Hand-over after the visit to the exhibition builder.

They need a small radio-controlled tracked carrier base for lit show boxes. Each box is made for one event, and their fitters adapt the carrier to it. They hang different brackets and lamps on the frame each time, with hand tools and no drilling. They expect to take ten a year. Price matters moderately: a middle-class product.

**The box.** Up to 15 kg, with its centre of mass near the middle and at most 150 mm above its flat floor. The floor has four pockets, 350 mm apart across and 300 mm along. Each is 25 mm across, 28 mm along and 30 mm deep. The box draws 40 W at 12 V for four hours through a 5.5 x 2.5 mm plug. It must stay lit when the drives are stopped or made ready for their next hour.

**Size.** At most 550 mm wide and 500 mm long, to pass between stands. The box's floor may be at most 420 mm up. Without the box it may weigh 22 kg, for two people to lift into a van.

**Driving.** At least 0.8 m/s, loaded. It climbs 10 degree ramps, crosses 20 mm cable covers and turns on the spot. It must not tip when driven or braked hard. One hour of driving per charge. Batteries are changed with the box in place.

**Stopping.** A latching stop button, clear of the moving tracks, must cut the drives without relying on software. From full speed on the level it stops within 0.5 m.

**Surroundings.** Halls and dry paving, with some grit.

Our shop is the usual small machine builder's: welding, sheet work, turning, milling, sawing and printing. Outside firms do casting, moulding, grinding, coating, extrusion and circuit boards, and the trade counters stock drive parts and fasteners.

---

**What the loads come to**

I allow 20 kg for the base and 15 kg for the box: 35 kg, or 343 N. A 10 degree ramp takes 343 × sin 10° = 60 N. Running resistance, taken as a tenth of the weight, adds 34 N, so the tracks must pull 94 N for as long as the ramp lasts.

Tipping sets the other limit. With the base's centre of mass at about 110 mm and the box's at 520 mm, the whole lies about 286 mm up.

**A long, flat track**

Raising both ends of each track and standing on three rollers 52 mm apart would turn easily. But that is only 104 mm of bearing length, and the robot would tip at 52/286 = 0.18 g, which is the slope of the ramp itself.

So idler and drive sprocket stand at one height, 324 mm apart, and the whole lower run bears. The shorter end is 160 mm from the middle, and tipping takes 343 × 160/286 = 192 N at the ground. The upper run passes 7.8 mm under the cross beams, which keeps the frame low.

**Chain and pads instead of a moulded belt**

A one-piece rubber track needs a large mould, which ten robots a year won't repay. I use ANSI 40 roller chain, 70 pitches a side, with attachments on every outer link. Each carries a 3 mm steel shoe with a natural rubber pad. That makes 700 equal pads a year, enough for one small mould. The pads are crowned, so their ends stay off a hard floor when the tracks skid round.

Acetal road rollers run on the shoes' backs. Their flanges stand 17.4 mm apart round 16.5 mm chain pins and hold the track in line. Acetal guides support the chain ahead of the rollers and above them. The idler slides 7 mm forward, which takes up 14 mm of an 889 mm chain, or 1.6%.

Open tracks would let in grit and catch fingers. A flat cover lies over each upper run, screwed to the outer side rail and resting on the inner plate. Printed hoods on the cross beams close both ends, down to 45 mm above the floor. There they pass 25 mm over a cable cover and stay 32 mm clear of a 10 degree ramp.

**Getting the motor inside the track**

A 24 V planetary gearmotor gives 1.8 N·m at 310 rpm. Coupled straight to a 19-tooth sprocket of 38.6 mm pitch radius, two pull 93 N, just short of the ramp. End to end they would also fill 250 of the 280 mm between the modules.

Instead, most of each motor lies between the runs of its track, 69.6 mm from the drive shaft. Its rear end stands 51 mm out of the inner plate, under a guard. An ANSI 25 chain outside the outer plate, 15 to 21 teeth, brings the sprocket to 220 rpm and, less 5% for friction, 2.4 N·m. Together the tracks pull 2 × 2.4/0.0386 = 124 N. One turn moves 19 × 12.7 = 241 mm, so the speed is 0.88 m/s. The motor plate slides 2 mm to tension this chain.

**Turning and braking without tipping**

On grippy floor (friction 0.8), skidding round takes 0.8 × 343 × 0.324/4 = 22 N·m. Over the 360 mm between tracks that is 62 N each. With running resistance the sprocket needs 3.0 N·m. The controller allows 5.5 N·m, but only while one track drives and the other brakes or reverses.

Otherwise it limits each motor to 4 A in driving, which turns the sprocket with 2.7 N·m, 140 N in all. In braking, 4 A would tip the robot, because friction in the gears then helps the motors. At 4 A and 20 V the two motors take up 160 W, which at 0.88 m/s means 182 N. In driving only 140 N of that reaches the ground, so in braking the gears' friction raises it to about 182 × 182/140 = 237 N, and running resistance brings that to 271 N. The robot tips at 192 N, and on the ramp at 189 N.

So when both tracks brake, the limit is 2 A per motor: 237/2 = 118 N, or 152 N with running resistance. The controller also caps the speed at 0.88 m/s, because a full pack's 7 × 4.2 = 29.4 V would drive the robot faster and send more current through the stop resistors.

At 5.5 N·m the drive chain pulls 258 N. The C45 drive shaft is weakest at its 11 mm keyed end, where 8.5 mm remains under the keyway: 16 × 5500/(π × 8.5³) = 46 MPa in shear. Doubled for the keyway's notch that is 92 MPa, against about 150 MPa that this steel bears in reversed torsion. It runs in two sealed 6902 bearings.

**A frame that fitters can change**

A welded frame would need drilling for every new lamp. Slotted 20 mm profile takes nuts anywhere. Two 20 x 40 beams, 300 mm apart, join the modules. Four posts and two top rails carry the box at 370 mm. Printed tabs, 21 x 24 mm at the base and tapered, enter the box's pockets with 2 mm to spare on each side.

Braking with 152 N in all is 0.44 g. It pushes the box forward with 15 kg × 0.44 g = 65 N at 200 mm above the beams, or 3.3 N·m per post. Over half a post's width that tries to lift the foot with 330 N. An M4 screw through the beam into each post's core holds it down (proof load 5.1 kN in class 8.8), and corner brackets stand beside it. A diagonal between front and rear would be stiffer, but it would close the sides through which the batteries leave.

**Two supplies, never joined**

One 252 Wh pack for everything would leave about 90 Wh after four hours of lighting. That is half an hour at the drives' rated 7 A, and changing the pack would darken the box. So a 25.2 V, 10 Ah pack drives the tracks, and a 213 Wh power station feeds only the box. Both stand on hook-and-loop patches. Cleats stop them at front and rear only, so they lift off the patches and come out sideways under the box.

**Stopping without software**

The stop button opens the motor relay and cuts the gate drivers' supply. A second relay's break contacts then put 9.1 ohms across each motor. At full speed the motor generates about 20 V, which drives 2 A through resistor and winding and brakes with at least 71 N in all. That force falls with speed, so the distance is at most 35 × 0.88²/71 = 0.38 m. Resistors of 6.8 ohms would stop it sooner, but they pass 2.6 A, and with the gears' friction and running resistance that makes 188 N, enough to tip it on the ramp. The button sits on a rear panel between the tracks, its head 66 mm from the nearer one.

**Making ten a year**

Profiles are sawn; side plates, deck, panel and track covers are laser cut from 5052 sheet, motor plates and shoes from steel. Wheels, shafts and spacers are turned. Chain covers, motor guards and track hoods are printed in nylon, which needs no tooling. Chains, gearmotors, bearings, batteries, brackets and switches are bought.

**Leads, assembly and service**

Motor and encoder leads run through the guards and two deck grommets to one board between the batteries. No lead crosses a turning joint.

Each module is built on its outer plate. The track is laid round the wheels and closed, and the inner plate goes on last. Then come the drive chain, beams, hoods, track covers, deck, panel and rack. The drive chain is reached by taking off its cover, and the tracks' tension nuts by taking off the front hoods, two screws each. Reaching the rollers means opening the module, the price of a plate on each side.

**Check against the brief**

- Width: met, 494 mm of 550 over the chain covers.
- Length: met, 469 mm of 500 over the hoods, which leave the idlers room to slide fully forward.
- Box floor: met, 370 mm of 420. The tabs fit the pockets, 24 mm high in 30 mm of depth.
- Mass: 18.6 kg planned; adding up the parts gives 20.2 kg. Both are under 22 kg, but the brakes must fit into the 1.8 kg left; to be weighed.
- Speed: met by calculation, 0.88 m/s against 0.8. On the level 0.8 m/s needs about 19 V, and a nearly empty pack gives 7 × 3 = 21 V.
- Ramp: climbing is met by calculation, 124 N against 94 N. Standing on it with the power off is missed, for want of a brake.
- Cable covers: 27 mm is free under the plates; crossing is to be tested.
- Turning on the spot: 3.0 N·m needed, 5.5 allowed; to be tested. The full 5.5 asks 4.1 N·m of a gearhead rated at 1.8, so its supplier must confirm the short peaks.
- Tipping: met by calculation, 140 N in driving and 152 N in braking against 192 N on the level and 189 N on the ramp. When the last pad on the floor ends 15 mm short of the wheel's axis, the ramp's figure falls to 189 × 145/160 = 171 N. That margin is thin, so it is to be tested.
- Driving time: met, 10 Ah at 7 A is 1.4 hours against one, and 1.1 hours once the pack has aged to 80%.
- Lighting: about 4.5 hours if 85% of the station's energy reaches the box; to be tested. It stays on when the drives stop. The rear panel has the 5.5 x 2.5 mm socket.
- Battery change: met. The units, 150 and 194 mm long, leave between posts 280 mm apart, with 80 mm free above the station's handle.
- Adding brackets: met, M4 nuts drop into the slots without drilling.
- Stop: the latching button acts without software; 0.38 m of 0.5 calculated, to be tested.
- Grit: kept off from above, from the sides and largely from the ends, but not from below. The rollers' and idlers' 608 bearings must be ordered sealed too, and the chains' wear tested on paving.
- Price: not costed; parts and work must be added up before release.

A weak spot that must go: there is no holding brake, and with the power off the loaded robot runs down a 10 degree ramp at up to 0.88 × 60/71 = 0.74 m/s, so for now it is parked on the level. Each motor needs a spring-applied brake that holds at least 60 × 0.0386/2 = 1.2 N·m at the sprocket without software, and closes late and softly enough not to tip the robot together with the resistors. Its place behind the motor, where encoder and guard now stand, and its delay have still to be worked out.

Weak spots still open: the tabs locate the box but don't hold it down, so a strap or clamps must be agreed with the exhibition builder. The rack will sway somewhat fore and aft; this must be measured, and profiles added between the top rails if the box shakes. Below the hoods the tracks stay open to the floor, so hands must keep off the lowest 45 mm while the robot drives, and the hoods need flexible skirts. The board's copper still has to be tested at 8 A per motor.

The brakes aren't in the model below yet. No robot may be released without them, nor before the 2 A limit and the speed cap are set in its controller.

design.py (build123d, millimetres) builds the pieces and their assembly, and ends with product, the parts list, where each made piece names the folder of its shop programs. Its other words: bodies: what moves as one, the first standing still; joins: how the copies of a body hold; joints: a tree, each at 0 in the pose drawn; stops: copies that meet at the end of a range; couples: gears, screws, belts and cables; rolls: how it runs on the floor; cables: drawn only; order: each copy with the way it comes from, and how far; show: about six seconds of the product at work; along: threaded on before the wire is fixed; carries: the load of its use; yearly: how many are made in a year; spec: the ratings, loads, sizes and flows of such a product; drives: what moves each axis; tools: tool points with their payload. Part 1 of 3:

FILE: design.py
"""Tracked carrier base: two crawler modules under a frame of slotted profile, with a deck for two batteries and a rack for a show box."""

import math
from collections import defaultdict, namedtuple

from build123d import *


# x runs across the robot, y is the travel direction (the idlers lead, at -y), z is up.
UP = (Align.CENTER, Align.CENTER, Align.MIN)
DOWN = (Align.CENTER, Align.CENTER, Align.MAX)
SIDES = {"left": -1, "right": 1}
LEAD_IN = 0.5  # chamfer on bores, spigots and shaft ends
M3_CLEAR, M4_CLEAR = 3.4, 4.5
CLINCH_HOLES = {3: 4.2, 4: 5.4}
PRESS = 0.02  # interference of keys and plugs; bearings in steel take half

# Slotted profile, series 20, slot 5
PROFILE = 20
PROFILE_R = 1.5
SLOT_W, SLOT_LIP, SLOT_DEEP = 5, 1.8, 6.3
SLOT_ROOM, SLOT_WALL, SLOT_FLOOR = 11, 3.4, 5.2  # width behind the lips, depth of its straight part, width of the floor
SLOT_R = 0.4
CORE_D = 3.3
BEAM_VOID = ((8.2, 2.5), (5.4, 2.5), (2.7, 5.2))  # a quarter of the hollow between the beam's two cores

# Frame
BEAM_L, BEAM_H = 480, 40
BEAM_Y = 150  # middle of each beam
BEAM_Z = 130  # underside of the beams, top of the side rails
POST_L, POST_X = 180, 202
POST_SCREW_BORE, POST_SCREW_SUNK, POST_THREAD_L = 8, 6.5, 14  # a screw through the beam draws each post down
TOP_RAIL_L = 445
TOP_RAIL_Z = BEAM_Z + BEAM_H + POST_L + PROFILE / 2
SIDE_RAIL_L = 2 * BEAM_Y + PROFILE
SIDE_RAIL_Z = BEAM_Z - PROFILE / 2
GUSSET, GUSSET_LEG, GUSSET_CHEEK = 28, 4.5, 2.5
GUSSET_POCKET_R = 1.5
GUSSET_NIB, GUSSET_NIB_AT = (5, SLOT_W - 0.2, 1.5), 5.5  # it keys the foot into the slot
GUSSET_FOOT_HOLE, GUSSET_BACK_HOLE = 18, PROFILE / 2  # from the corner
TAB_X = 175
TAB_W, TAB_T = 21, 10  # the leg that lies on the rail's front face
TAB_DOWN, TAB_UP = 18, 24  # below and above the rail's top
TAB_OVER, TAB_SHOULDER = 14, 6  # the head reaches over the rail, and tapers from this height
TAB_TOP_W, TAB_TOP_T = 12, 16
TAB_BORE, TAB_BORE_DEEP = 8.5, 3

# Roller chains: ANSI 40 with K1 attachments on the outer links for the track, ANSI 25 for the drive
ChainSize = namedtuple("ChainSize", "pitch roller pin pin_l inside plate inner_h outer_h")
ANSI_40 = ChainSize(pitch=12.7, roller=7.92, pin=3.97, pin_l=16.5, inside=7.95, plate=1.5, inner_h=12, outer_h=10.4)
ANSI_25 = ChainSize(pitch=6.35, roller=3.3, pin=2.31, pin_l=7.8, inside=3.18, plate=0.75, inner_h=5.8, outer_h=5)
TRACK_LINKS, DRIVE_LINKS = 70, 40
K1_HIGH, K1_REACH, K1_W, K1_SPAN, K1_HOLE = 8, 17.8, 9.5, 25.4, 3.6

# Pads
PAD_W, PAD_L = 68, 23  # across and along the track
PAD_H, PAD_EDGE = 14.5, 4.5  # at the crown and at the ends
PAD_TOP_L, PAD_R = 20, 1.5
PAD_ANGLE = 162  # where one pad stands on the idler, from +y over the top
SHOE_W, SHOE_L, SHOE_T, SHOE_R = 65, 20, 3, 2
PAD_RELIEF_D, PAD_RELIEF_DEEP = 3, 1.5  # room for the screws' tips
ANCHOR_SPAN, ANCHOR_D, ANCHOR_HEAD = 50, 4, 7  # the rubber flows through two countersunk holes of the shoe

# Sprockets, tooth form to ISO 606
Teeth = namedtuple("Teeth", "chain count outside width taper taper_h")
TRACK_TEETH = Teeth(ANSI_40, count=19, outside=83, width=7.2, taper=1.2, taper_h=6)
WHEEL_TEETH = Teeth(ANSI_25, count=21, outside=46, width=2.8, taper=0.5, taper_h=3)
PINION_TEETH = WHEEL_TEETH._replace(count=15, outside=33.5)
HUB_D = 34
DRIVE_HUB_L, DRIVE_BORE = 20, 17
IDLER_HUB_L, IDLER_LIP, IDLER_THROAT = 20, 2.5, 18
WHEEL_HUB_D, WHEEL_BORE, PINION_HUB_D, SMALL_HUB_L = 28, 11, 22, 17  # the wheel's key stays inside the bore of the shaft's bearings
SET_SCREW_D, SET_SCREW_L = 5, 6
WHEEL_SCREW_ZS, PINION_SCREW_ZS = (7,), (4.5, 10.5)  # from the middle of the teeth
Key = namedtuple("Key", "width length in_shaft in_hub")
SPROCKET_KEY, WHEEL_KEY = Key(5, 16, 3, 2.3), Key(4, 12, 2.5, 1.8)  # DIN 6885 A
CLIP_T, CLIP_SLOT = 1, 1.1
SHAFT_CLIP_GROOVE, BORE_CLIP_GROOVE = 16.2, 23  # DIN 471 17 x 1 and DIN 472 22 x 1


def pitch_radius(teeth):
    return teeth.chain.pitch / 2 / math.sin(math.pi / teeth.count)


def polar(radius, degrees):
    return Vector(radius, 0).rotate(Axis.Z, degrees)


# Ball bearings: bore, outside, width, outside of the inner ring
B608 = (8, 22, 7, 12.5)
B6902 = (15, 28, 7, 19.2)
IDLER_SEAT = B608[1] - PRESS / 2
JOURNAL_D, HOUSING_SEAT = B6902[0] + PRESS / 2, B6902[1] + 0.015  # m5 under the turning ring, which the clearance C3 allows for; the standing ring slides in H7
SHAFT_FLOAT = 0.5  # the drive shaft's end play between the two housings' shoulders

# Track module
TRACK_X = 180
PLATE_T, PLATE_GAP = 3, 74
PLATE_IN, PLATE_OUT = PLATE_GAP / 2, PLATE_GAP / 2 + PLATE_T  # from the track's middle
CHAIN_Z = PAD_H + K1_HIGH  # pins of the run on the floor
IDLER_Y, DRIVE_Y = -160, 164
IDLER_Z = DRIVE_Z = CHAIN_Z + pitch_radius(TRACK_TEETH)  # the track bears on the floor from end to end, and clears both beams by 7.8
ROLLER_D, ROLLER_PITCH = 48, 52
ROLLER_YS = (-ROLLER_PITCH, 0, ROLLER_PITCH)
ROLLER_Z = PAD_H + ROLLER_D / 2
PLATE_KNEE = -54  # the lower edge rises from here to the nose
PLATE_NOSE, PLATE_TAIL, PLATE_LOW = -188, 200, 27
PLATE_BROW, PLATE_CHIN = 90, 38  # heights between which the nose is upright
PLATE_R = 14
PLATE_SCREW_YS = (-140, 0, 140)
TENSION_RANGE = (-7, 5)  # the idler's travel: - takes up 1.5% of wear, + slackens the track for opening it
ROLLER_W, ROLLER_TREAD, ROLLER_WAIST, ROLLER_BORE = 64, 13, 18, 13
ROLLER_FLANGE_D, ROLLER_GROOVE, ROLLER_FLARE = 39, ANSI_40.pin_l + 0.9, 1  # the flanges clear the shoes' screws and guide the chain by its pins
ROLLER_RELIEF_D, ROLLER_RELIEF = 18, 1
ROLLER_SEAT, ROLLER_SEAT_L = B608[1] - 0.08, B608[2] + 0.1  # the acetal grips the bearings, and has room to grow between them
AXLE_D = 7.98  # in the 608 bearings
ROLLER_AXLE_L, ROLLER_AXLE_MID, ROLLER_AXLE_END = 100, 11, 5
ROLLER_AXLE_THREAD_L, ROLLER_AXLE_SHORT = 11, 0.3  # the journals end short of the plates, so that the spacers clamp the bearings
IDLER_AXLE_L, IDLER_AXLE_THREAD_L = 112, 12.5
SPACER_D, SPACER_BORE = 12, 8.1
ROLLER_SPACER_L, IDLER_SPACER_L = PLATE_IN - ROLLER_W / 2, PLATE_IN - B608[2]
IDLER_SPACER_D, IDLER_SPACER_FOOT = 18, 5  # its foot bridges the slot
COLLAR_D, COLLAR_T, COLLAR_BORE, IDLER_SLOT = 20, 6, 8.2, 8.3
ROD_D, ROD_L, ROD_START = 4, 40, 4.7  # the draw rod begins this far from the axle's middle
CAP_W, CAP_L, CAP_T = 14, 12, 8
CAP_LIP, CAP_GROOVE_W, CAP_GROOVE_DEEP = 3, 3.3, 4
CAP_HOLE, CAP_GROOVE_Y = 4.2, -(COLLAR_T + PLATE_T) / 2
GUIDE_L, GUIDE_SCREW_PITCH = 32, 17
LOWER_GUIDE = (-95, 42)  # middle of its screws; it backs the lower run on a sill
UPPER_GUIDE = (40, 81.5)  # it carries the upper run clear of the motor
GUIDE_THREAD_L, GUIDE_PILOT_L = 12, 14.5
GUIDE_H, GUIDE_BACK = 30, 8  # whole height, and the part behind the screws
GUIDE_GROOVE_W, GUIDE_GROOVE_DEEP, GUIDE_FLARE = 19, 10, 2
GUIDE_RAMP_L, GUIDE_RAMP_ANGLE = 10, 17  # floor and lands fall away at both ends

# Drive: the gearmotor lies between the track's two runs, and a short chain outside the outer plate turns the sprocket's shaft
TO_MOTOR = polar(69.6, 175)  # from the drive shaft
MOTOR_Y, MOTOR_Z = DRIVE_Y + TO_MOTOR.X, DRIVE_Z + TO_MOTOR.Y
MOTOR_SHIFT = (-0.5, 1.5)  # its plate slides away from the drive shaft to set the chain
MOTOR_PLATE_L, MOTOR_PLATE_W, MOTOR_PLATE_R = 46, 62, 6  # along and across the chain
MOTOR_CLAMP_PITCH = (20, 50)  # the four clamp screws stand outside the chain, where a key reaches them
MOTOR_WINDOW, MOTOR_WINDOW_R = 34, 4.5  # room in the outer plate for the gearhead's own screws
MOTOR_FACE = PLATE_IN - PLATE_T  # from the track's middle
GEAR_D, GEAR_L, MOTOR_D, MOTOR_L = 45, 44, 44, 67
ENCODER_D, ENCODER_L = 28, 14
MOTOR_BOSS_D, MOTOR_BOSS_H, MOTOR_PCD, MOTOR_THREAD_L = 25, 2, 35, 8
MOTOR_SHAFT_D, MOTOR_SHAFT_L, MOTOR_FLAT, MOTOR_FLAT_L = 10, 27, 4, 20  # the flat lies this far from the axis
MOTOR_TAB_X, MOTOR_TAB_Y, MOTOR_TAB_L = 12, 13, 6
HOUSING_D, HOUSING_L, HOUSING_SPIGOT, HOUSING_PCD = 64, 13, 46, 55
HOUSING_BORE, HOUSING_SEAT_L = 25, B6902[2] + SHAFT_FLOAT / 2
DRIVE_CHAIN_X = 48  # outboard of the track's middle
SHAFT_START = PLATE_OUT - HOUSING_L + B6902[2]  # the shaft's inner end, inboard of the track's middle
SHAFT_COLLAR_D, SHAFT_STEP_D, SHAFT_NECK_D, SHAFT_TAPER_L = 22, 18, 14.5, 1
SHAFT_SEAT_D, SHAFT_END_D = DRIVE_BORE - 0.02, WHEEL_BORE - 0.02
SHAFT_SEAT, SHAFT_END = SHAFT_START - TRACK_TEETH.width / 2, SHAFT_START + DRIVE_CHAIN_X - WHEEL_TEETH.width / 2  # the two sprockets' shoulders
SHAFT_L = SHAFT_END + SMALL_HUB_L
SHAFT_KEYS = [(SPROCKET_KEY, SHAFT_SEAT + DRIVE_HUB_L / 2, DRIVE_BORE), (WHEEL_KEY, SHAFT_END + SMALL_HUB_L / 2, WHEEL_BORE)]  # key, its middle, the hub's bore

# Chain cover
COVER_R, COVER_H, COVER_EDGE = 34, 27, 9
COVER_T, COVER_BOSS_D, COVER_SCREW_BORE, COVER_SCREW_FLOOR, COVER_SCREW_R = 2, 9.5, 6.5, 3, 28.5
COVER_SCREWS = [(TO_MOTOR.length + COVER_SCREW_R, 0), (TO_MOTOR.length / 2, COVER_SCREW_R), (TO_MOTOR.length / 2, -COVER_SCREW_R)]

# Motor guard
GUARD_D, GUARD_L, GUARD_T, GUARD_EDGE = 56, 58, 3, 6
GUARD_PCD, GUARD_EAR_D, GUARD_EAR_T = 68, 11, 4
GUARD_OUTLET_D, GUARD_OUTLET_Z = 17, 43  # the leads' plugs pass through it
GUARD_VENT, GUARD_VENT_PITCH = (28, 3), 6

# Track hoods, one over each end of a track
HOOD_W, HOOD_L, HOOD_H, HOOD_T, HOOD_R = 77, 74.5, 84, 2.5, 50
HOOD_Z = 45  # the lower edge, clear of ramps and cable covers
HOOD_ROOT_W, HOOD_ROOT_L = 70, 12  # the roof's root passes between the side plates
HOOD_TAB_W, HOOD_TAB_TOP, HOOD_TAB_FOOT, HOOD_SCREW_X = 44, 103, 4, 14
HOOD_FRONT_EDGE = [(0, 133), (30, 90), (30, 72), (34, 72), (34, HOOD_Z - 1)]  # the plates' nose and the tension caps with some play: distance from the beam, height
HOOD_REAR_EDGE = [(0, 132), (42, 90), (42, HOOD_Z - 1)]  # the plates' tail

# Deck
DECK_W, DECK_L, DECK_T, DECK_R = 280, 276, 3, 3
DECK_Z = BEAM_Z + DECK_T
DECK_NOTCH = (22, 28)  # room for the gussets at each corner
DECK_SCREW_X, DECK_SCREW_Y = TRACK_X - PLATE_OUT - PROFILE / 2, 100
MAT_W, MAT_L, MAT_T, MAT_INSET = 20, 25, 2, 22  # four hook-and-loop patches under each battery, 20 cm2, which a hand pulls apart
BATTERY_W, BATTERY_L, BATTERY_H, BATTERY_R = 72, 150, 68, 4
BATTERY_AT = (-101, 0)
BATTERY_WINDOW, BATTERY_WINDOW_R = (56, 54), 14  # the shrink sleeve's open ends
BATTERY_SOCKET = (18, 50)
XT60_NOSE, XT60_PITCH = (13.5, 6, 6.5), 7.2
STATION_W, STATION_L, STATION_H, STATION_R = 119, 194, 118, 13
STATION_AT = (73, 8)
STATION_RIM, STATION_CAP = 9, 14
GRILLE_PITCH, GRILLE_SLOT = 6, 2.6
GRILLE_FIELD = (44, 18)  # the closed triangle at its top
STATION_OUTLET = (60, 60)  # the 12 V outlet on its far side
HANDLE_W, HANDLE_T, HANDLE_L, HANDLE_RISE = 35, 6, 168, 31  # length between its two loops
HANDLE_EYE_D, LOOP_WIRE, LOOP_W = 13, 3, 42  # the strap's ends are rolled round wire loops
CLEAT_L, CLEAT_FOOT, CLEAT_H, CLEAT_T = 50, 15, 10, 2
CLEAT_PITCH, CLEAT_HOLE, CLEAT_PLAY = 34, 8.5, 1.5
STANDOFF_D, STANDOFF_L = 4.2, 10
GROMMET_HOLE, GROMMET_BORE, GROMMET_D, GROMMET_BARB, GROMMET_LIP = 20, 15, 25, 22, 2  # the motor leads' plugs pass through it
GROMMET_X, GROMMET_Y = 97, 121
P_CLIP_D, P_CLIP_W, P_CLIP_T, P_CLIP_HOLE, P_CLIP_REACH, P_CLIP_END = 7, 10, 1.2, 4.4, 11.5, 16.5
P_CLIP_GRIP = 2.6  # both legs under the screw
P_CLIP_XS, P_CLIP_Y = {"left": -66, "right": 14}, 130
MOTOR_WIRE, ENCODER_CABLE = 2.6, 3.5
RECEIVER, RECEIVER_AT = (35, 22, 12), (-85, -112)

# Controller board
BOARD_W, BOARD_L, BOARD_T, BOARD_R = 66, 220, 1.6, 3
BOARD_AT = (-25, 0)
BOARD_Z = BEAM_Z + STANDOFF_L
BOARD_HOLE = 3.2
BOARD_HOLES = [(x, y) for x in (-28.5, 28.5) for y in (-105.5, -5, 105.5)]
BOARD_SOCKETS = {"battery": (24, -24), "stop": (-25, -27), "receiver": (-14, -66), "left motor": (-24, 66), "right motor": (24, 66), "left encoder": (-12, 103), "right encoder": (12, 103)}

# Rear panel
PANEL_W, PANEL_H, PANEL_T, PANEL_R = 120, 96, 2.5, 5  # the round rocker switch snaps into sheet of 0.8 to 2.5
PANEL_X, PANEL_Z = 95, BEAM_Z + 2  # middle of its lower edge
PANEL_SCREWS = [(x, BEAM_Z + z - PANEL_Z) for x in (-45, 45) for z in (PROFILE / 2, BEAM_H - PROFILE / 2)]
PANEL_HOLES = {"stop": (35, 68, 22.3), "switch": (-6, 68, 23), "fuse": (-38, 80, 12.2), "socket": (-38, 56, 12.2)}  # seen from behind: right, up, diameter; the stop button stands between the tracks


def angle_of(way):
    return math.degrees(math.atan2(way.Y, way.X))


def rims(part, diameter, *heights):
    """The round edges of that diameter at those heights."""
    return [e for e in part.edges().filter_by(GeomType.CIRCLE) if abs(2 * e.radius - diameter) < 0.005 and any(abs(e.arc_center.Z - z) < 0.005 for z in heights)]


# ---------------------------------------------------------------- frame


def profile_section(cells):
    """The section of a slotted profile, one or two cells of 20 mm high."""
    half = [(SLOT_W / 2, 1), (SLOT_W / 2, -SLOT_LIP), (SLOT_ROOM / 2, -SLOT_LIP), (SLOT_ROOM / 2, -SLOT_WALL), (SLOT_FLOOR / 2, -SLOT_DEEP)]
    cores = [(k - (cells - 1) / 2) * PROFILE for k in range(cells)]
    mouths = [Location((0, s * cells * PROFILE / 2), 90 - 90 * s) for s in (-1, 1)] + [Location((s * PROFILE / 2, y), -90 * s) for s in (-1, 1) for y in cores]
    corner = lambda v: abs(v.X) + abs(v.Y) > (cells + 1) * PROFILE / 2 - 0.01
    with BuildSketch() as section:
        Rectangle(PROFILE, cells * PROFILE)
        with Locations(*mouths):
            Polygon(*[(-x, y) for x, y in half], *half[::-1], align=None, mode=Mode.SUBTRACT)
        if cells == 2:
            side = [*[(x, -y) for x, y in BEAM_VOID[::-1]], *BEAM_VOID]
            Polygon(*side, *[(-x, -y) for x, y in side], align=None, mode=Mode.SUBTRACT)
        fillet([v for v in section.vertices() if not corner(v)], SLOT_R)
        fillet([v for v in section.vertices() if corner(v)], PROFILE_R)
        with Locations(*[(0, y) for y in cores]):
            Circle(CORE_D / 2, mode=Mode.SUBTRACT)
    return section.sketch


def profile_length(length, cells=1):
    with BuildPart() as profile:
        extrude(profile_section(cells), amount=length / 2, both=True)
    return profile.part


def make_cross_beam():
    """Its length lies along z and its top toward +y."""
    with BuildPart() as beam:
        add(profile_length(BEAM_L, BEAM_H // PROFILE))
        with Locations(*[Location((0, -BEAM_H / 2, s * POST_X), (90, 0, 0)) for s in (-1, 1)]):
            CounterBoreHole(M4_CLEAR / 2, POST_SCREW_BORE / 2, POST_SCREW_SUNK)
    return beam.part


def make_side_rail():
    return profile_length(SIDE_RAIL_L)


def make_post():
    with BuildPart() as post:
        add(profile_length(POST_L))
        with Locations((0, 0, -POST_L / 2)):
            Cylinder(4 / 2, POST_THREAD_L, align=UP, mode=Mode.SUBTRACT)  # the core is tapped M4
    return post.part


def make_top_rail():
    return profile_length(TOP_RAIL_L)


def make_gusset():
    """A die-cast corner bracket for series 20. The foot lies along x, the back stands along z, and two cheeks join them."""
    with BuildPart() as gusset:
        with BuildSketch(Plane.XZ):
            Polygon((0, 0), (GUSSET, 0), (GUSSET, GUSSET_LEG), (GUSSET_LEG, GUSSET), (0, GUSSET), align=None)
        extrude(amount=PROFILE / 2, both=True)
        with BuildSketch(Plane.XY.offset(GUSSET_LEG)):
            with Locations((GUSSET_LEG + GUSSET, 0)):
                RectangleRounded(2 * GUSSET, PROFILE - 2 * GUSSET_CHEEK, GUSSET_POCKET_R)
        extrude(amount=GUSSET, mode=Mode.SUBTRACT)
        with Locations((GUSSET_FOOT_HOLE, 0, GUSSET_LEG), Location((GUSSET_LEG, 0, GUSSET_BACK_HOLE), (0, 90, 0))):
            Hole(M4_CLEAR / 2, GUSSET_LEG)
        with Locations((GUSSET_NIB_AT, 0, 0)):
            Box(*GUSSET_NIB, align=DOWN)
        chamfer(gusset.edges().group_by(Axis.Z)[0], 0.3)
    return gusset.part


def make_locating_tab():
    """The origin lies on the rail's top front edge; the tapered head leads the box into place."""
    deep, middle = TAB_T + TAB_OVER, (TAB_OVER - TAB_T) / 2
    with BuildPart() as tab:
        with BuildSketch(Plane.XY.offset(TAB_SHOULDER)):
            with Locations((0, middle)):
                Rectangle(TAB_W, deep)
        with BuildSketch(Plane.XY.offset(TAB_UP)):
            with Locations((0, TAB_TOP_T / 2 - TAB_T)):
                Rectangle(TAB_TOP_W, TAB_TOP_T)
        loft()
        with Locations((0, middle, 0)):
            Box(TAB_W, deep, TAB_SHOULDER, align=UP)
        with Locations((0, -TAB_T / 2, 0)):
            Box(TAB_W, TAB_T, TAB_DOWN, align=DOWN)
        chamfer(tab.edges().group_by(Axis.Z)[-1], 2 * LEAD_IN)
        with Locations(Location((0, -TAB_T, -PROFILE / 2), (90, 0, 0))):
            Cylinder(M4_CLEAR / 2, TAB_T, align=DOWN, mode=Mode.SUBTRACT)
            Cylinder(TAB_BORE / 2, TAB_BORE_DEEP, align=DOWN, mode=Mode.SUBTRACT)
    return tab.part


# ---------------------------------------------------------------- track


def loop_pins(size, links, legs, start):
    """The pins of a closed chain, clockwise. A leg is a straight run (from, to) or a wrap (middle, teeth, from angle, to angle); start: the first pin, in pitches."""
    wraps = {leg: (leg[2] - leg[3]) * leg[1].count / 360 for leg in legs if len(leg) == 4}
    step = sum((leg[1] - leg[0]).length for leg in legs if len(leg) == 2) / (links - sum(wraps.values()))
    assert abs(step / size.pitch - 1) < 0.01, "the chain doesn't suit the centres"
    pins = []
    for k in range(links):
        s = (k + start) % links
        for leg in legs:
            pitches = wraps[leg] if leg in wraps else (leg[1] - leg[0]).length / step
            if s <= pitches:
                pins.append(leg[0] + (polar(pitch_radius(leg[1]), leg[2] - s * 360 / leg[1].count) if leg in wraps else (leg[1] - leg[0]) * s / pitches))
                break
            s -= pitches
    return pins


def track_pins():
    """The (y, z) of every pin: along the upper run, round the drive sprocket, back along the floor and round the idler."""
    idler, drive, up = Vector(IDLER_Y, IDLER_Z), Vector(DRIVE_Y, DRIVE_Z), Vector(0, pitch_radius(TRACK_TEETH))
    legs = [(idler + up, drive + up), (drive, TRACK_TEETH, 90, -90), (drive - up, idler - up), (idler, TRACK_TEETH, 270, 90)]
    return loop_pins(ANSI_40, TRACK_LINKS, legs, -0.5 - (PAD_ANGLE - 90) * TRACK_TEETH.count / 360)


def seated_pin_angle(pins, y, z, way):
    """The direction, from a sprocket's middle, of the pin that lies furthest that way along y."""
    return angle_of(max(pins, key=lambda p: p.X * way) - Vector(y, z))


def key_angle():
    """The drive shaft's keys lie in line with a tooth gap, and point up and forward."""
    gaps = [seated_pin_angle(track_pins(), DRIVE_Y, DRIVE_Z, 1) + k * 360 / TRACK_TEETH.count for k in range(TRACK_TEETH.count)]
    return min(gaps, key=lambda a: abs(a - 135))


def drive_pins():
    """The (y, z) of every pin: round the wheel on the drive shaft, and round the motor's pinion."""
    drive, motor, large, small = Vector(DRIVE_Y, DRIVE_Z), Vector(MOTOR_Y, MOTOR_Z), pitch_radius(WHEEL_TEETH), pitch_radius(PINION_TEETH)
    top, low = (angle_of(-TO_MOTOR) + s * math.degrees(math.acos((small - large) / TO_MOTOR.length)) for s in (1, -1))
    legs = [(drive, WHEEL_TEETH, top, low), (drive + polar(large, low), motor + polar(small, low)), (motor, PINION_TEETH, low + 360, top), (motor + polar(small, top), drive + polar(large, top))]
    return loop_pins(ANSI_25, DRIVE_LINKS, legs, (top - key_angle()) * WHEEL_TEETH.count / 360)


def link_places(pins):
    """The middle of every link, x along the chain and y outward; outer and inner links alternate."""
    return [Location((p + q) / 2, (0, 0, angle_of(q - p))) for p, q in zip(pins, pins[1:] + pins[:1])]


def link_plate(pitch, height):
    with BuildSketch() as plate:
        SlotCenterToCenter(pitch, height)
        with Locations(*[(0, s * (0.4 * height + pitch / 2)) for s in (-1, 1)]):
            Circle(pitch / 2, mode=Mode.SUBTRACT)
    return plate.sketch


def roller_chain(size, pins, attachments):
    inside = size.inside / 2 + size.plate + 0.1
    with BuildPart() as inner:
        extrude(link_plate(size.pitch, size.inner_h), amount=size.inside / 2 + size.plate, both=True)
        Box(3 * size.pitch, 2 * size.pitch, size.inside, mode=Mode.SUBTRACT)
        with GridLocations(size.pitch, 0, 2, 1):
            Cylinder(size.roller / 2, size.inside)
    with BuildPart() as outer:
        with BuildSketch(Plane.XY.offset(inside)):
            add(link_plate(size.pitch, size.outer_h))
            if attachments:
                Rectangle(K1_W, K1_HIGH, align=(Align.CENTER, Align.MIN))
        extrude(amount=size.plate)
        if attachments:
            with Locations((0, K1_HIGH, inside)):
                Box(K1_W, size.plate, K1_REACH - inside, align=(Align.CENTER, Align.MAX, Align.MIN))
            with Locations(Location((0, K1_HIGH, K1_SPAN / 2), (-90, 0, 0))):
                Hole(K1_HOLE / 2, size.plate)
        mirror(about=Plane.XY)
        with GridLocations(size.pitch, 0, 2, 1):
            Cylinder(size.pin / 2, size.pin_l)
    with BuildPart() as chain:
        add([(inner if k % 2 else outer).part.moved(link) for k, link in enumerate(link_places(pins))])
    return chain.part


def make_track_chain():
    return roller_chain(ANSI_40, track_pins(), attachments=True)


def make_drive_chain():
    return roller_chain(ANSI_25, drive_pins(), attachments=False)


def shoe_plate():
    """The shoe before it is tapped; its back lies on z = 0."""
    with BuildPart() as plate:
        with BuildSketch():
            RectangleRounded(SHOE_W, SHOE_L, SHOE_R)
        extrude(amount=SHOE_T)
        with Locations(Plane.YX), GridLocations(0, ANCHOR_SPAN, 1, 2):
            CounterSinkHole(ANCHOR_D / 2, ANCHOR_HEAD / 2, counter_sink_angle=90)
    return plate.part


def make_shoe():
    """The steel back of a pad, tapped M3 for the chain's attachments."""
    with BuildPart() as shoe:
        add(shoe_plate())
        with Locations((0, 0, SHOE_T)), GridLocations(K1_SPAN, 0, 2, 1):
            Hole(3 / 2, SHOE_T)
    return shoe.part


def pad_body():
    """The rubber's outside: arched across the track, with sloping flanks."""
    with BuildPart() as body:
        with BuildSketch(Plane.XZ):
            with BuildLine():
                Polyline((-PAD_W / 2 + 0.2, PAD_EDGE), (-PAD_W / 2, 0), (PAD_W / 2, 0), (PAD_W / 2 - 0.2, PAD_EDGE))
                ThreePointArc((PAD_W / 2 - 0.2, PAD_EDGE), (0, PAD_H), (-PAD_W / 2 + 0.2, PAD_EDGE))
            make_face()
        extrude(amount=PAD_L, both=True)
        with BuildSketch(Plane.YZ):
            Polygon((-PAD_L / 2, 0), (PAD_L / 2, 0), (PAD_TOP_L / 2, PAD_H + 1), (-PAD_TOP_L / 2, PAD_H + 1), align=None)
        extrude(amount=PAD_W, both=True, mode=Mode.INTERSECT)
        fillet([e for e in body.edges() if e.center().Z > 1], PAD_R)
    return body.part


def make_pad():
    """Bonded to its shoe, and riveted to it by the rubber in the two anchor holes."""
    with BuildPart() as pad:
        add(pad_body())
        add(shoe_plate(), mode=Mode.SUBTRACT)
        with Locations((0, 0, SHOE_T)), GridLocations(K1_SPAN, 0, 2, 1):
            Cylinder(PAD_RELIEF_D / 2, PAD_RELIEF_DEEP, align=UP, mode=Mode.SUBTRACT)
    return pad.part


def tooth_gap(teeth):
    """One flank of the gap that lies along +x: the seat's floor, the seat's end, the flank's centre and its end beyond the tips."""
    roller, middle = teeth.chain.roller, Vector(pitch_radius(teeth), 0)
    seat, flank = 0.505 * roller + 0.1, 0.12 * roller * (teeth.count + 2)
    way = polar(1, 180 - (70 - 45 / teeth.count))
    centre = middle + way * (seat + flank)
    reach = teeth.outside / 2 + 0.3
    turn = math.degrees(math.acos((centre.length**2 + reach**2 - flank**2) / (2 * centre.length * reach)))
    return middle - (seat, 0), middle + way * seat, centre, polar(reach, angle_of(centre) - turn)


def toothed_rim(teeth):
    """The disc with its teeth, centred on z = 0."""
    floor, end, centre, tip = tooth_gap(teeth)
    on = centre + ((end + tip) / 2 - centre).normalized() * (end - centre).length
    other = lambda p: Vector(p.X, -p.Y)
    radius, side = teeth.outside / 2, teeth.width / 2
    with BuildSketch() as gap:
        with BuildLine():
            ThreePointArc(end, floor, other(end))
            ThreePointArc(other(end), other(on), other(tip))
            Polyline(other(tip), other(tip) + (2, 0), tip + (2, 0), tip)
            ThreePointArc(tip, on, end)
        make_face()
    with BuildPart() as rim:
        Cylinder(radius, teeth.width)
        with BuildSketch(Plane.XZ):
            for s in (-1, 1):
                Polygon(*[(radius - teeth.taper_h, s * side), (radius, s * (side - teeth.taper)), (radius, s * side)][::s], align=None)
        revolve(axis=Axis.Z, mode=Mode.SUBTRACT)
        with BuildSketch():
            with PolarLocations(0, teeth.count):
                add(gap.sketch)
        extrude(amount=teeth.width, both=True, mode=Mode.SUBTRACT)
    return rim.part


def hub_sprocket(teeth, hub, length, bore, key=None, screws=()):
    """A sprocket with its hub toward +z; keyway and set screws lie along +x."""
    back, front = -teeth.width / 2, length - teeth.width / 2
    with BuildPart() as sprocket:
        add(toothed_rim(teeth))
        with Locations((0, 0, back)):
            Cylinder(hub / 2, length, align=UP)
        Hole(bore / 2)
        chamfer(rims(sprocket, bore, back, front) + rims(sprocket, hub, front), LEAD_IN)
        if key:
            Box(bore / 2 + key.in_hub, key.width, 2 * length, align=(Align.MIN, Align.CENTER, Align.CENTER), mode=Mode.SUBTRACT)
        for z in screws:
            with Locations(Location((0, 0, z), (0, 90, 0))):
                Cylinder(SET_SCREW_D / 2, hub, align=UP, mode=Mode.SUBTRACT)  # tapped M5
    return sprocket.part


def make_drive_sprocket():
    return hub_sprocket(TRACK_TEETH, HUB_D, DRIVE_HUB_L, DRIVE_BORE, SPROCKET_KEY)


def make_chain_wheel():
    return hub_sprocket(WHEEL_TEETH, WHEEL_HUB_D, SMALL_HUB_L, WHEEL_BORE, WHEEL_KEY, WHEEL_SCREW_ZS)


def make_motor_pinion():
    """Its set screws bear on the flat of the gearhead's shaft."""
    return hub_sprocket(PINION_TEETH, PINION_HUB_D, SMALL_HUB_L, MOTOR_SHAFT_D, screws=PINION_SCREW_ZS)


def make_idler_sprocket():
    """Two 608 bearings lie side by side between a lip and a circlip."""
    width = B608[2]
    back = -width - IDLER_LIP
    front = back + IDLER_HUB_L
    with BuildPart() as sprocket:
        add(toothed_rim(TRACK_TEETH))
        with Locations((0, 0, back)):
            Cylinder(HUB_D / 2, IDLER_HUB_L, align=UP)
        Hole(IDLER_THROAT / 2)
        with Locations((0, 0, -width)):
            Cylinder(IDLER_SEAT / 2, IDLER_HUB_L, align=UP, mode=Mode.SUBTRACT)
        with Locations((0, 0, width)):
            Cylinder(BORE_CLIP_GROOVE / 2, CLIP_SLOT, align=UP, mode=Mode.SUBTRACT)
        chamfer(rims(sprocket, IDLER_SEAT, front) + rims(sprocket, HUB_D, back, front), LEAD_IN)
    return sprocket.part


def bolt_circle(y, z, diameter, start=45):
    return [(y + p.X, z + p.Y) for p in (polar(diameter / 2, start + 90 * k) for k in range(4))]


def at_motor(along=0, across=0):
    """The (y, z) of a point that lies so far from the motor's axis."""
    offset = Vector(along, across).rotate(Axis.Z, angle_of(TO_MOTOR))
    return MOTOR_Y + offset.X, MOTOR_Z + offset.Y


HOUSING_SCREWS, MOTOR_SCREWS = bolt_circle(DRIVE_Y, DRIVE_Z, HOUSING_PCD), bolt_circle(MOTOR_Y, MOTOR_Z, MOTOR_PCD, angle_of(TO_MOTOR) + 45)
MOTOR_CLAMPS = [(s * MOTOR_CLAMP_PITCH[0] / 2, t * MOTOR_CLAMP_PITCH[1] / 2) for s, t in ((-1, -1), (1, 1), (-1, 1), (1, -1))]
GUIDE_SCREWS = [(y + s * GUIDE_SCREW_PITCH / 2, z) for y, z in (LOWER_GUIDE, UPPER_GUIDE) for s in (-1, 1)]
COVER_NUTS = [at_motor(along - TO_MOTOR.length, across) for along, across in COVER_SCREWS]
GUARD_EARS = [polar(GUARD_PCD / 2, 90 + 120 * k) for k in range(3)]
GUARD_NUTS = [(MOTOR_Y + ear.X, MOTOR_Z + ear.Y) for ear in GUARD_EARS]
SHIFT_MIDDLE, SHIFT_L = sum(MOTOR_SHIFT) / 2, MOTOR_SHIFT[1] - MOTOR_SHIFT[0]


def side_plate(motor_openings, nuts, thread):
    """Drawn as it stands: x is the robot's y, y its height. The motor's openings are drawn about the middle of its shift, with x along it."""
    holes = [
        ([(DRIVE_Y, DRIVE_Z)], HOUSING_SPIGOT + 0.3),
        ([*HOUSING_SCREWS, *GUIDE_SCREWS, *[(y, SIDE_RAIL_Z) for y in PLATE_SCREW_YS]], M4_CLEAR),
        ([(y, ROLLER_Z) for y in ROLLER_YS], ROLLER_AXLE_END + 0.3),
        (nuts, CLINCH_HOLES[thread]),
    ]
    with BuildPart() as plate:
        with BuildSketch() as outline:
            Polygon((PLATE_NOSE, PLATE_CHIN), (PLATE_KNEE, PLATE_LOW), (PLATE_TAIL, PLATE_LOW), (PLATE_TAIL, PLATE_BROW), (SIDE_RAIL_L / 2, BEAM_Z), (-SIDE_RAIL_L / 2, BEAM_Z), (PLATE_NOSE, PLATE_BROW), align=None)
            fillet([v for v in outline.vertices() if v.Y < BEAM_Z], PLATE_R)
            for places, diameter in holes:
                with Locations(*places):
                    Circle(diameter / 2, mode=Mode.SUBTRACT)
            with Locations(Location(at_motor(SHIFT_MIDDLE), angle_of(TO_MOTOR))):
                add(motor_openings, mode=Mode.SUBTRACT)
            with Locations((IDLER_Y + sum(TENSION_RANGE) / 2, IDLER_Z)):
                SlotCenterToCenter(TENSION_RANGE[1] - TENSION_RANGE[0], IDLER_SLOT, mode=Mode.SUBTRACT)
        extrude(amount=PLATE_T)
    return plate.part


def make_inner_plate():
    """The motor passes through it, into its guard."""
    with BuildSketch() as opening:
        SlotCenterToCenter(SHIFT_L, GEAR_D + 1.5)
    return side_plate(opening.sketch, GUARD_NUTS, 4)


def make_outer_plate():
    """It carries the motor plate on four slots, and the cover."""
    with BuildSketch() as openings:
        RectangleRounded(MOTOR_WINDOW + SHIFT_L, MOTOR_WINDOW, MOTOR_WINDOW_R)
        with Locations(*MOTOR_CLAMPS):
            SlotOverall(SHIFT_L + 4, M4_CLEAR)
    return side_plate(openings.sketch, COVER_NUTS, 3)


def make_motor_plate():
    """It takes the gearhead's 25 mm boss and its four M4 screws on a circle of 35; x runs along the chain."""
    with BuildPart() as plate:
        with BuildSketch():
            RectangleRounded(MOTOR_PLATE_L, MOTOR_PLATE_W, MOTOR_PLATE_R)
            Circle((MOTOR_BOSS_D + 0.3) / 2, mode=Mode.SUBTRACT)
            with PolarLocations(MOTOR_PCD / 2, 4, 45):
                Circle(M4_CLEAR / 2, mode=Mode.SUBTRACT)
            with Locations(*MOTOR_CLAMPS):
                Circle(4 / 2, mode=Mode.SUBTRACT)  # tapped M4
        extrude(amount=PLATE_T)
    return plate.part


def make_motor_guard():
    """A vented cup over the motor's terminals and encoder. Its rim lies on z = 0, and the leads leave toward +y."""
    with BuildPart() as guard:
        Cylinder(GUARD_D / 2, GUARD_L, align=UP)
        with BuildSketch() as flange:
            Circle(GUARD_D / 2)
            with Locations(*[Location(ear - ear.normalized() * GUARD_EAR_D / 2, (0, 0, angle_of(ear))) for ear in GUARD_EARS]):
                SlotCenterToCenter(GUARD_EAR_D, GUARD_EAR_D)
            fillet([v for v in flange.vertices() if abs(math.hypot(v.X, v.Y) - GUARD_D / 2) < 0.01 and abs(v.Y) > 1], GUARD_T)
        extrude(amount=GUARD_EAR_T)
        fillet(guard.edges().group_by(Axis.Z)[-1], GUARD_EDGE)
        Cylinder(GUARD_D / 2 - GUARD_T, GUARD_L - GUARD_T, align=UP, mode=Mode.SUBTRACT)
        fillet(rims(guard, GUARD_D - 2 * GUARD_T, GUARD_L - GUARD_T), GUARD_EDGE - GUARD_T)
        chamfer(rims(guard, GUARD_D - 2 * GUARD_T, 0), LEAD_IN)
        with BuildSketch(Plane.XY.offset(GUARD_L)):
            with GridLocations(0, GUARD_VENT_PITCH, 1, 5):
                SlotOverall(*GUARD_VENT)
        extrude(amount=-GUARD_T, mode=Mode.SUBTRACT)
        with Locations(Location((0, 0, GUARD_OUTLET_Z), (-90, 0, 0))):
            Cylinder(GUARD_OUTLET_D / 2, GUARD_D, align=UP, mode=Mode.SUBTRACT)
        with Locations(*GUARD_EARS):
            Hole(M4_CLEAR / 2)
    return guard.part


def make_chain_cover():
    """Its rim lies on z = 0, the drive shaft passes at the origin and the motor's shaft on +x."""
    with BuildPart() as cover:
        with BuildSketch():
            with Locations((TO_MOTOR.length / 2, 0)):
                SlotCenterToCenter(TO_MOTOR.length, 2 * COVER_R)
        extrude(amount=COVER_H)
        fillet(cover.edges().group_by(Axis.Z)[-1], COVER_EDGE)
        body = cover.part
        offset(amount=-COVER_T, openings=cover.faces().sort_by(Axis.Z)[0])
        with Locations(*COVER_SCREWS):
            Cylinder(COVER_BOSS_D / 2, COVER_H, align=UP)
        add(body, mode=Mode.INTERSECT)
        with Locations(*[(x, y, COVER_H) for x, y in COVER_SCREWS]):
            CounterBoreHole(M3_CLEAR / 2, COVER_SCREW_BORE / 2, COVER_H - COVER_SCREW_FLOOR)
    return cover.part


def make_track_cover():
    """Lies over a track's upper run, from the inner plate's edge to the outer side rail at +x; the track's middle is at the origin."""
    with BuildPart() as cover:
        with BuildSketch() as outline:
            with Locations((0.5 - PLATE_OUT, 0)):
                Rectangle(2 * PLATE_OUT + PROFILE - 0.5, DECK_L, align=(Align.MIN, Align.CENTER))
            with Locations(*[(PLATE_OUT + PROFILE, s * DECK_L / 2) for s in (-1, 1)]):
                Rectangle(2 * DECK_NOTCH[0], 2 * DECK_NOTCH[1], mode=Mode.SUBTRACT)
            fillet(outline.vertices(), DECK_R)
            with Locations(*[(PLATE_OUT + PROFILE / 2, s * DECK_SCREW_Y) for s in (-1, 1)]):
                Circle(M4_CLEAR / 2, mode=Mode.SUBTRACT)
        extrude(amount=PANEL_T)
    return cover.part


def hood_block(inset):
    """A hood's outside, or with an inset the room within it."""
    with BuildPart() as block:
        Box(HOOD_W - 2 * inset, HOOD_L - inset, HOOD_H - inset, align=(Align.CENTER, Align.MAX, Align.MIN))
        fillet(block.edges().filter_by(Axis.X).group_by(Axis.Z)[-1].sort_by(Axis.Y)[:1], HOOD_R - inset)
    return block.part


def track_hood(edge):
    """Its lower edge lies on z = 0 and the beam's face on y = 0; its sides stop short of the side plates' edge."""
    with BuildPart() as hood:
        add(hood_block(0))
        add(hood_block(HOOD_T), mode=Mode.SUBTRACT)
        with BuildSketch(Plane.YZ):
            Polygon((0, -1), *[(-y, z - HOOD_Z) for y, z in edge], align=None)
        extrude(amount=HOOD_W, both=True, mode=Mode.SUBTRACT)
        with Locations((0, 0, HOOD_H)):
            Box(HOOD_ROOT_W, HOOD_ROOT_L, HOOD_T, align=(Align.CENTER, Align.MAX, Align.MAX))
        with BuildSketch(Plane.YZ):
            Polygon((0, HOOD_H - HOOD_T), (-HOOD_T - HOOD_TAB_FOOT, HOOD_H - HOOD_T), (-HOOD_T - HOOD_TAB_FOOT, HOOD_H), (-HOOD_T, HOOD_H + HOOD_TAB_FOOT), (-HOOD_T, HOOD_TAB_TOP), (0, HOOD_TAB_TOP), align=None)
        extrude(amount=HOOD_TAB_W / 2, both=True)
        with Locations(*[Location((s * HOOD_SCREW_X, 0, BEAM_Z + PROFILE / 2 - HOOD_Z), (90, 0, 0)) for s in (-1, 1)]):
            Cylinder(M4_CLEAR / 2, 4 * HOOD_T, mode=Mode.SUBTRACT)
    return hood.part


def make_front_hood():
    return track_hood(HOOD_FRONT_EDGE)


def make_rear_hood():
    return track_hood(HOOD_REAR_EDGE)


def make_bearing_housing():
    """The spigot's end lies on z = 0; the 6902 bearing slides in from the other face, up to a shoulder that touches its outer ring only."""
    with BuildPart() as housing:
        Cylinder(HOUSING_SPIGOT / 2, PLATE_T, align=UP)
        with Locations((0, 0, PLATE_T)):
            Cylinder(HOUSING_D / 2, HOUSING_L - PLATE_T, align=UP)
        with Locations((0, 0, HOUSING_L)):
            Cylinder(HOUSING_SEAT / 2, HOUSING_SEAT_L, align=DOWN, mode=Mode.SUBTRACT)
            Cylinder(HOUSING_BORE / 2, HOUSING_L, align=DOWN, mode=Mode.SUBTRACT)
        chamfer(rims(housing, HOUSING_SPIGOT, 0) + rims(housing, HOUSING_D, PLATE_T, HOUSING_L) + rims(housing, HOUSING_SEAT, HOUSING_L) + rims(housing, HOUSING_BORE, 0), LEAD_IN)
        with PolarLocations(HOUSING_PCD / 2, 4, 45):
            Hole(4 / 2)  # tapped M4
    return housing.part


def make_drive_shaft():
    """From the inner end: journal, collar, keyed seat of the track's sprocket, journal, neck, keyed seat of the chain wheel."""
    width, journal_end = B6902[2], 2 * SHAFT_START
    steps = [(JOURNAL_D, 0), (SHAFT_STEP_D, width), (SHAFT_COLLAR_D, width + 1), (SHAFT_SEAT_D, SHAFT_SEAT), (JOURNAL_D, journal_end - width), (SHAFT_NECK_D, journal_end), (SHAFT_END_D, SHAFT_END)]
    with BuildPart() as shaft:
        for (diameter, start), (_, end) in zip(steps, [*steps[1:], (0, SHAFT_L)]):
            with Locations((0, 0, start)):
                Cylinder(diameter / 2, end - start, align=UP)
        with Locations((0, 0, journal_end)):
            Cone(JOURNAL_D / 2, SHAFT_NECK_D / 2, SHAFT_TAPER_L, align=UP)  # leads the bearing on
        with BuildSketch(Plane.XZ):
            with Locations((SHAFT_CLIP_GROOVE / 2, SHAFT_SEAT + DRIVE_HUB_L)):
                Rectangle(1, CLIP_SLOT, align=Align.MIN)
        revolve(axis=Axis.Z, mode=Mode.SUBTRACT)
        chamfer(rims(shaft, JOURNAL_D, 0) + rims(shaft, SHAFT_END_D, SHAFT_L) + rims(shaft, SHAFT_COLLAR_D, width + 1), LEAD_IN)
        chamfer(rims(shaft, SHAFT_SEAT_D, journal_end - width) + rims(shaft, SHAFT_NECK_D, SHAFT_END), 0.3)
        for key, middle, bore in SHAFT_KEYS:
            with BuildSketch(Plane.YZ.offset(bore / 2 - key.in_shaft)):
                with Locations((0, middle)):
                    SlotOverall(key.length, key.width - PRESS, rotation=90)
            extrude(amount=key.width, mode=Mode.SUBTRACT)
    return shaft.part


def make_road_roller():
    """A spool whose treads run on the shoes; the two flanges between them hold the chain in line."""
    end, seat, width = ROLLER_W / 2, ROLLER_SEAT / 2, ROLLER_SEAT_L
    with BuildPart() as roller:
        with BuildSketch(Plane.XZ):
            Polygon((ROLLER_BORE / 2, 0), (ROLLER_WAIST / 2, 0), (ROLLER_WAIST / 2, ROLLER_GROOVE / 2), (ROLLER_FLANGE_D / 2, ROLLER_GROOVE / 2), (ROLLER_FLANGE_D / 2, end - ROLLER_TREAD),
                    (ROLLER_D / 2, end - ROLLER_TREAD), (ROLLER_D / 2, end), (seat, end), (seat, end - width),
                    (ROLLER_RELIEF_D / 2, end - width), (ROLLER_RELIEF_D / 2, end - width - ROLLER_RELIEF), (ROLLER_BORE / 2, end - width - ROLLER_RELIEF), align=None)
        revolve(axis=Axis.Z)
        chamfer(rims(roller, ROLLER_D, end, end - ROLLER_TREAD) + rims(roller, 2 * seat, end), LEAD_IN)
        chamfer(rims(roller, ROLLER_FLANGE_D, ROLLER_GROOVE / 2), ROLLER_FLARE)
        mirror(about=Plane.XY)
    return roller.part


def make_roller_axle():
    journal_end = PLATE_IN - ROLLER_AXLE_SHORT
    with BuildPart() as axle:
        Cylinder(ROLLER_AXLE_MID / 2, ROLLER_W - 2 * B608[2])
        Cylinder(AXLE_D / 2, 2 * journal_end)
        Cylinder(ROLLER_AXLE_END / 2, ROLLER_AXLE_L)  # M5 at both ends
        chamfer(rims(axle, AXLE_D, -journal_end, journal_end), 0.3)
        chamfer(rims(axle, ROLLER_AXLE_END, -ROLLER_AXLE_L / 2, ROLLER_AXLE_L / 2), 0.6)
    return axle.part


def make_idler_axle():
    with BuildPart() as axle:
        Cylinder(AXLE_D / 2, IDLER_AXLE_L)  # M8 at both ends
        chamfer(axle.edges().filter_by(GeomType.CIRCLE), 0.9)
    return axle.part


def make_roller_spacer():
    with BuildPart() as spacer:
        Cylinder(SPACER_D / 2, ROLLER_SPACER_L, align=UP)
        Hole(SPACER_BORE / 2)
        chamfer(spacer.edges().filter_by(GeomType.CIRCLE), 0.3)
    return spacer.part


def make_idler_spacer():
    with BuildPart() as spacer:
        Cylinder(SPACER_D / 2, IDLER_SPACER_L, align=UP)
        Cylinder(IDLER_SPACER_D / 2, IDLER_SPACER_FOOT, align=UP)
        Hole(SPACER_BORE / 2)
        chamfer(rims(spacer, SPACER_D, IDLER_SPACER_L) + rims(spacer, IDLER_SPACER_D, 0, IDLER_SPACER_FOOT) + rims(spacer, SPACER_BORE, 0, IDLER_SPACER_L), 0.3)
    return spacer.part


def make_tension_collar():
    with BuildPart() as collar:
        Cylinder(COLLAR_D / 2, COLLAR_T)
        Hole(COLLAR_BORE / 2)
        chamfer(collar.edges().filter_by(GeomType.CIRCLE), 0.3)
        Cylinder(ROD_D / 2, COLLAR_D, rotation=(0, 90, 0), align=UP, mode=Mode.SUBTRACT)  # tapped M4
    return collar.part


def make_tension_cap():
    """The nut bears on z = 0; the groove opposite sits on the plate's nose. The rod passes at the origin."""
    with BuildPart() as cap:
        with Locations((0, CAP_GROOVE_Y - CAP_GROOVE_W / 2 - CAP_LIP, 0)):
            Box(CAP_L, CAP_W, CAP_T, align=(Align.CENTER, Align.MIN, Align.MIN))
        with Locations((0, CAP_GROOVE_Y, CAP_T)):
            Box(CAP_L, CAP_GROOVE_W, CAP_GROOVE_DEEP, align=DOWN, mode=Mode.SUBTRACT)
        Hole(CAP_HOLE / 2)
    return cap.part


def guide_ramp(height, end):
    """The plane of a ramp that starts at that height and falls toward the guide's end at +y or -y; its own y runs down the ramp."""
    return Plane(Location((0, 0, 0), 90 - 90 * end) * Location((0, GUIDE_L / 2 - GUIDE_RAMP_L, height), (-GUIDE_RAMP_ANGLE, 0, 0)))


def make_chain_guide():
    """Spans the plates along x; its back lies on z = 0. The chain's pins run through the groove, which is ramped and flared at both mouths."""
    half, floor = GUIDE_GROOVE_W / 2, GUIDE_H - GUIDE_GROOVE_DEEP
    with BuildPart() as guide:
        Box(PLATE_GAP, GUIDE_L, GUIDE_H, align=UP)
        with Locations((0, 0, floor)):
            Box(GUIDE_GROOVE_W, GUIDE_L, GUIDE_GROOVE_DEEP, align=UP, mode=Mode.SUBTRACT)
        for end in (-1, 1):
            with BuildSketch(guide_ramp(GUIDE_H, end)):
                Rectangle(PLATE_GAP, 2 * GUIDE_RAMP_L, align=(Align.CENTER, Align.MIN))
            extrude(amount=GUIDE_GROOVE_DEEP, mode=Mode.SUBTRACT)
            with BuildSketch(guide_ramp(floor, end)):
                Polygon((-half, 0), (half, 0), (half + 2 * GUIDE_FLARE, 2 * GUIDE_RAMP_L), (-half - 2 * GUIDE_FLARE, 2 * GUIDE_RAMP_L), align=None)
            extrude(amount=2 * GUIDE_GROOVE_DEEP, mode=Mode.SUBTRACT)
        with Locations(*[Location((s * PLATE_IN, t * GUIDE_SCREW_PITCH / 2, GUIDE_BACK), (0, 90 * s, 0)) for s in (-1, 1) for t in (-1, 1)]):
            Cylinder(4 / 2, GUIDE_THREAD_L, align=DOWN, mode=Mode.SUBTRACT)  # tapped M4
    return guide.part


# ---------------------------------------------------------------- deck and electrics

# Middle of each cleat's upright face, and the way that its foot points
CLEATS = [(x, y + s * (length / 2 + CLEAT_PLAY), s) for (x, y), length in (((BATTERY_AT[0] + 8, BATTERY_AT[1]), BATTERY_L), ((STATION_AT[0] - 20, STATION_AT[1]), STATION_L)) for s in (-1, 1)]
CLEAT_SCREWS = [(x + t * CLEAT_PITCH / 2, y + s * CLEAT_HOLE) for x, y, s in CLEATS for t in (-1, 1)]
P_CLIP_SCREWS = [(x, P_CLIP_Y - P_CLIP_REACH) for x in P_CLIP_XS.values()]
DECK_NUTS = CLEAT_SCREWS + P_CLIP_SCREWS
GROMMETS = [(s * GROMMET_X, GROMMET_Y) for s in SIDES.values()]
DECK_SCREWS = [(s * DECK_SCREW_X, t * DECK_SCREW_Y) for s in (-1, 1) for t in (-1, 1)]
BOARD_SCREWS = [(BOARD_AT[0] + x, BOARD_AT[1] + y) for x, y in BOARD_HOLES]


def make_deck():
    with BuildPart() as deck:
        with BuildSketch() as outline:
            Rectangle(DECK_W, DECK_L)
            with GridLocations(DECK_W, DECK_L, 2, 2):
                Rectangle(2 * DECK_NOTCH[0], 2 * DECK_NOTCH[1], mode=Mode.SUBTRACT)
            fillet(outline.vertices(), DECK_R)
            for places, diameter in ((DECK_SCREWS, M4_CLEAR), (DECK_NUTS, CLINCH_HOLES[4]), (BOARD_SCREWS, STANDOFF_D), (GROMMETS, GROMMET_HOLE)):
                with Locations(*places):
                    Circle(diameter / 2, mode=Mode.SUBTRACT)
        extrude(amount=DECK_T)
    return deck.part


def make_cleat():
    """A length of angle that stops a battery from sliding."""
    with BuildPart() as cleat:
        Box(CLEAT_L, CLEAT_FOOT, CLEAT_T, align=(Align.CENTER, Align.MIN, Align.MIN))
        Box(CLEAT_L, CLEAT_T, CLEAT_H, align=(Align.CENTER, Align.MIN, Align.MIN))
        with Locations((0, CLEAT_HOLE, 0)), GridLocations(CLEAT_PITCH, 0, 2, 1):
            Hole(M4_CLEAR / 2)
    return cleat.part


def make_rear_panel():
    with BuildPart() as panel:
        with BuildSketch():
            RectangleRounded(PANEL_W, PANEL_H, PANEL_R, align=(Align.CENTER, Align.MIN))
            with Locations(*PANEL_SCREWS):
                Circle(M4_CLEAR / 2, mode=Mode.SUBTRACT)
            for x, y, diameter in PANEL_HOLES.values():
                with Locations((x, y)):
                    Circle(diameter / 2, mode=Mode.SUBTRACT)
        extrude(amount=PANEL_T)
    return panel.part


def make_controller_board():
    with BuildPart() as board:
        with BuildSketch():
            RectangleRounded(BOARD_W, BOARD_L, BOARD_R)
            with Locations(*BOARD_HOLES):
                Circle(BOARD_HOLE / 2, mode=Mode.SUBTRACT)
        extrude(amount=BOARD_T)
    return board.part

# ---------------------------------------------------------------- bought units


def make_gearhead():
    """The mounting face lies on z = 0, the boss and the shaft point to +z."""
    with BuildPart() as gearhead:
        Cylinder(GEAR_D / 2, GEAR_L, align=DOWN)
        chamfer(gearhead.edges().filter_by(GeomType.CIRCLE), 0.4)
        with BuildSketch(Plane.XY.offset(-11), Plane.XY.offset(4 - GEAR_L)):
            Circle(GEAR_D / 2)
            Circle(GEAR_D / 2 - 0.4, mode=Mode.SUBTRACT)
        extrude(amount=0.5, mode=Mode.SUBTRACT)  # joints of front cover, ring gear and motor flange
        Cylinder(MOTOR_BOSS_D / 2, MOTOR_BOSS_H, align=UP)
        with PolarLocations(MOTOR_PCD / 2, 4, 45):
            Cylinder(4 / 2, MOTOR_THREAD_L, align=DOWN, mode=Mode.SUBTRACT)
        Cylinder(MOTOR_SHAFT_D / 2 + 0.05, 2 * MOTOR_THREAD_L, mode=Mode.SUBTRACT)
    return gearhead.part


def make_motor():
    rear = -GEAR_L - MOTOR_L
    with BuildPart() as motor:
        with Locations((0, 0, rear)):
            Cylinder(MOTOR_D / 2 - 1, MOTOR_L, align=UP)
            fillet(motor.edges().group_by(Axis.Z)[0], 1.5)
            with Locations((0, 0, 14)):
                Cylinder(MOTOR_D / 2, MOTOR_L - 26, align=UP)  # flux ring
            Cylinder(ENCODER_D / 2, ENCODER_L, align=DOWN)
            with Locations((MOTOR_TAB_X, MOTOR_TAB_Y), (-MOTOR_TAB_X, MOTOR_TAB_Y)):
                Box(4.8, 0.8, MOTOR_TAB_L, align=DOWN)  # terminals
        with Locations((0, ENCODER_D / 2, rear - ENCODER_L + 3)):
            Box(11, 10, 6)  # the encoder's keyed four-way socket
    return motor.part


def make_motor_shaft():
    with BuildPart() as shaft:
        with Locations((0, 0, -MOTOR_THREAD_L)):
            Cylinder(MOTOR_SHAFT_D / 2 - 0.01, MOTOR_SHAFT_L + MOTOR_THREAD_L, align=UP)
        chamfer(shaft.edges().group_by(Axis.Z)[-1], LEAD_IN)
        with Locations((MOTOR_FLAT, 0, MOTOR_SHAFT_L)):
            Box(MOTOR_SHAFT_D, MOTOR_SHAFT_D, MOTOR_FLAT_L, align=(Align.MIN, Align.CENTER, Align.MAX), mode=Mode.SUBTRACT)
    return shaft.part


def make_battery():
    """A shrink-sleeved pack with a keyed XT60 socket on its rear end."""
    with BuildPart() as battery:
        Box(BATTERY_W, BATTERY_L, BATTERY_H, align=UP)
        fillet(battery.edges(), BATTERY_R)
        for s in (-1, 1):
            with BuildSketch(Plane((0, s * BATTERY_L / 2, BATTERY_H / 2), (1, 0, 0), (0, s, 0))):
                RectangleRounded(*BATTERY_WINDOW, BATTERY_WINDOW_R)
            extrude(amount=-0.8, mode=Mode.SUBTRACT)
        with Locations((BATTERY_SOCKET[0], BATTERY_L / 2, BATTERY_SOCKET[1])):
            Box(18, 14, 10.5)
            with Locations((0, 4, 0)):
                Box(*XT60_NOSE, mode=Mode.SUBTRACT)
    return battery.part


def make_battery_plug():
    """XT60; the nose points to -y, and the chamfered side is minus."""
    with BuildPart() as plug:
        Box(15.5, 12, 8, align=(Align.CENTER, Align.MIN, Align.CENTER))
        Box(XT60_NOSE[0] + PRESS, XT60_NOSE[1], XT60_NOSE[2] + PRESS, align=(Align.CENTER, Align.MAX, Align.CENTER))
        chamfer(plug.edges().filter_by(Axis.Y).group_by(Axis.X)[0], 1)
        with Locations(Plane.XZ), GridLocations(XT60_PITCH, 0, 2, 1):
            Hole(3.5 / 2)  # the contacts' sleeves
    return plug.part
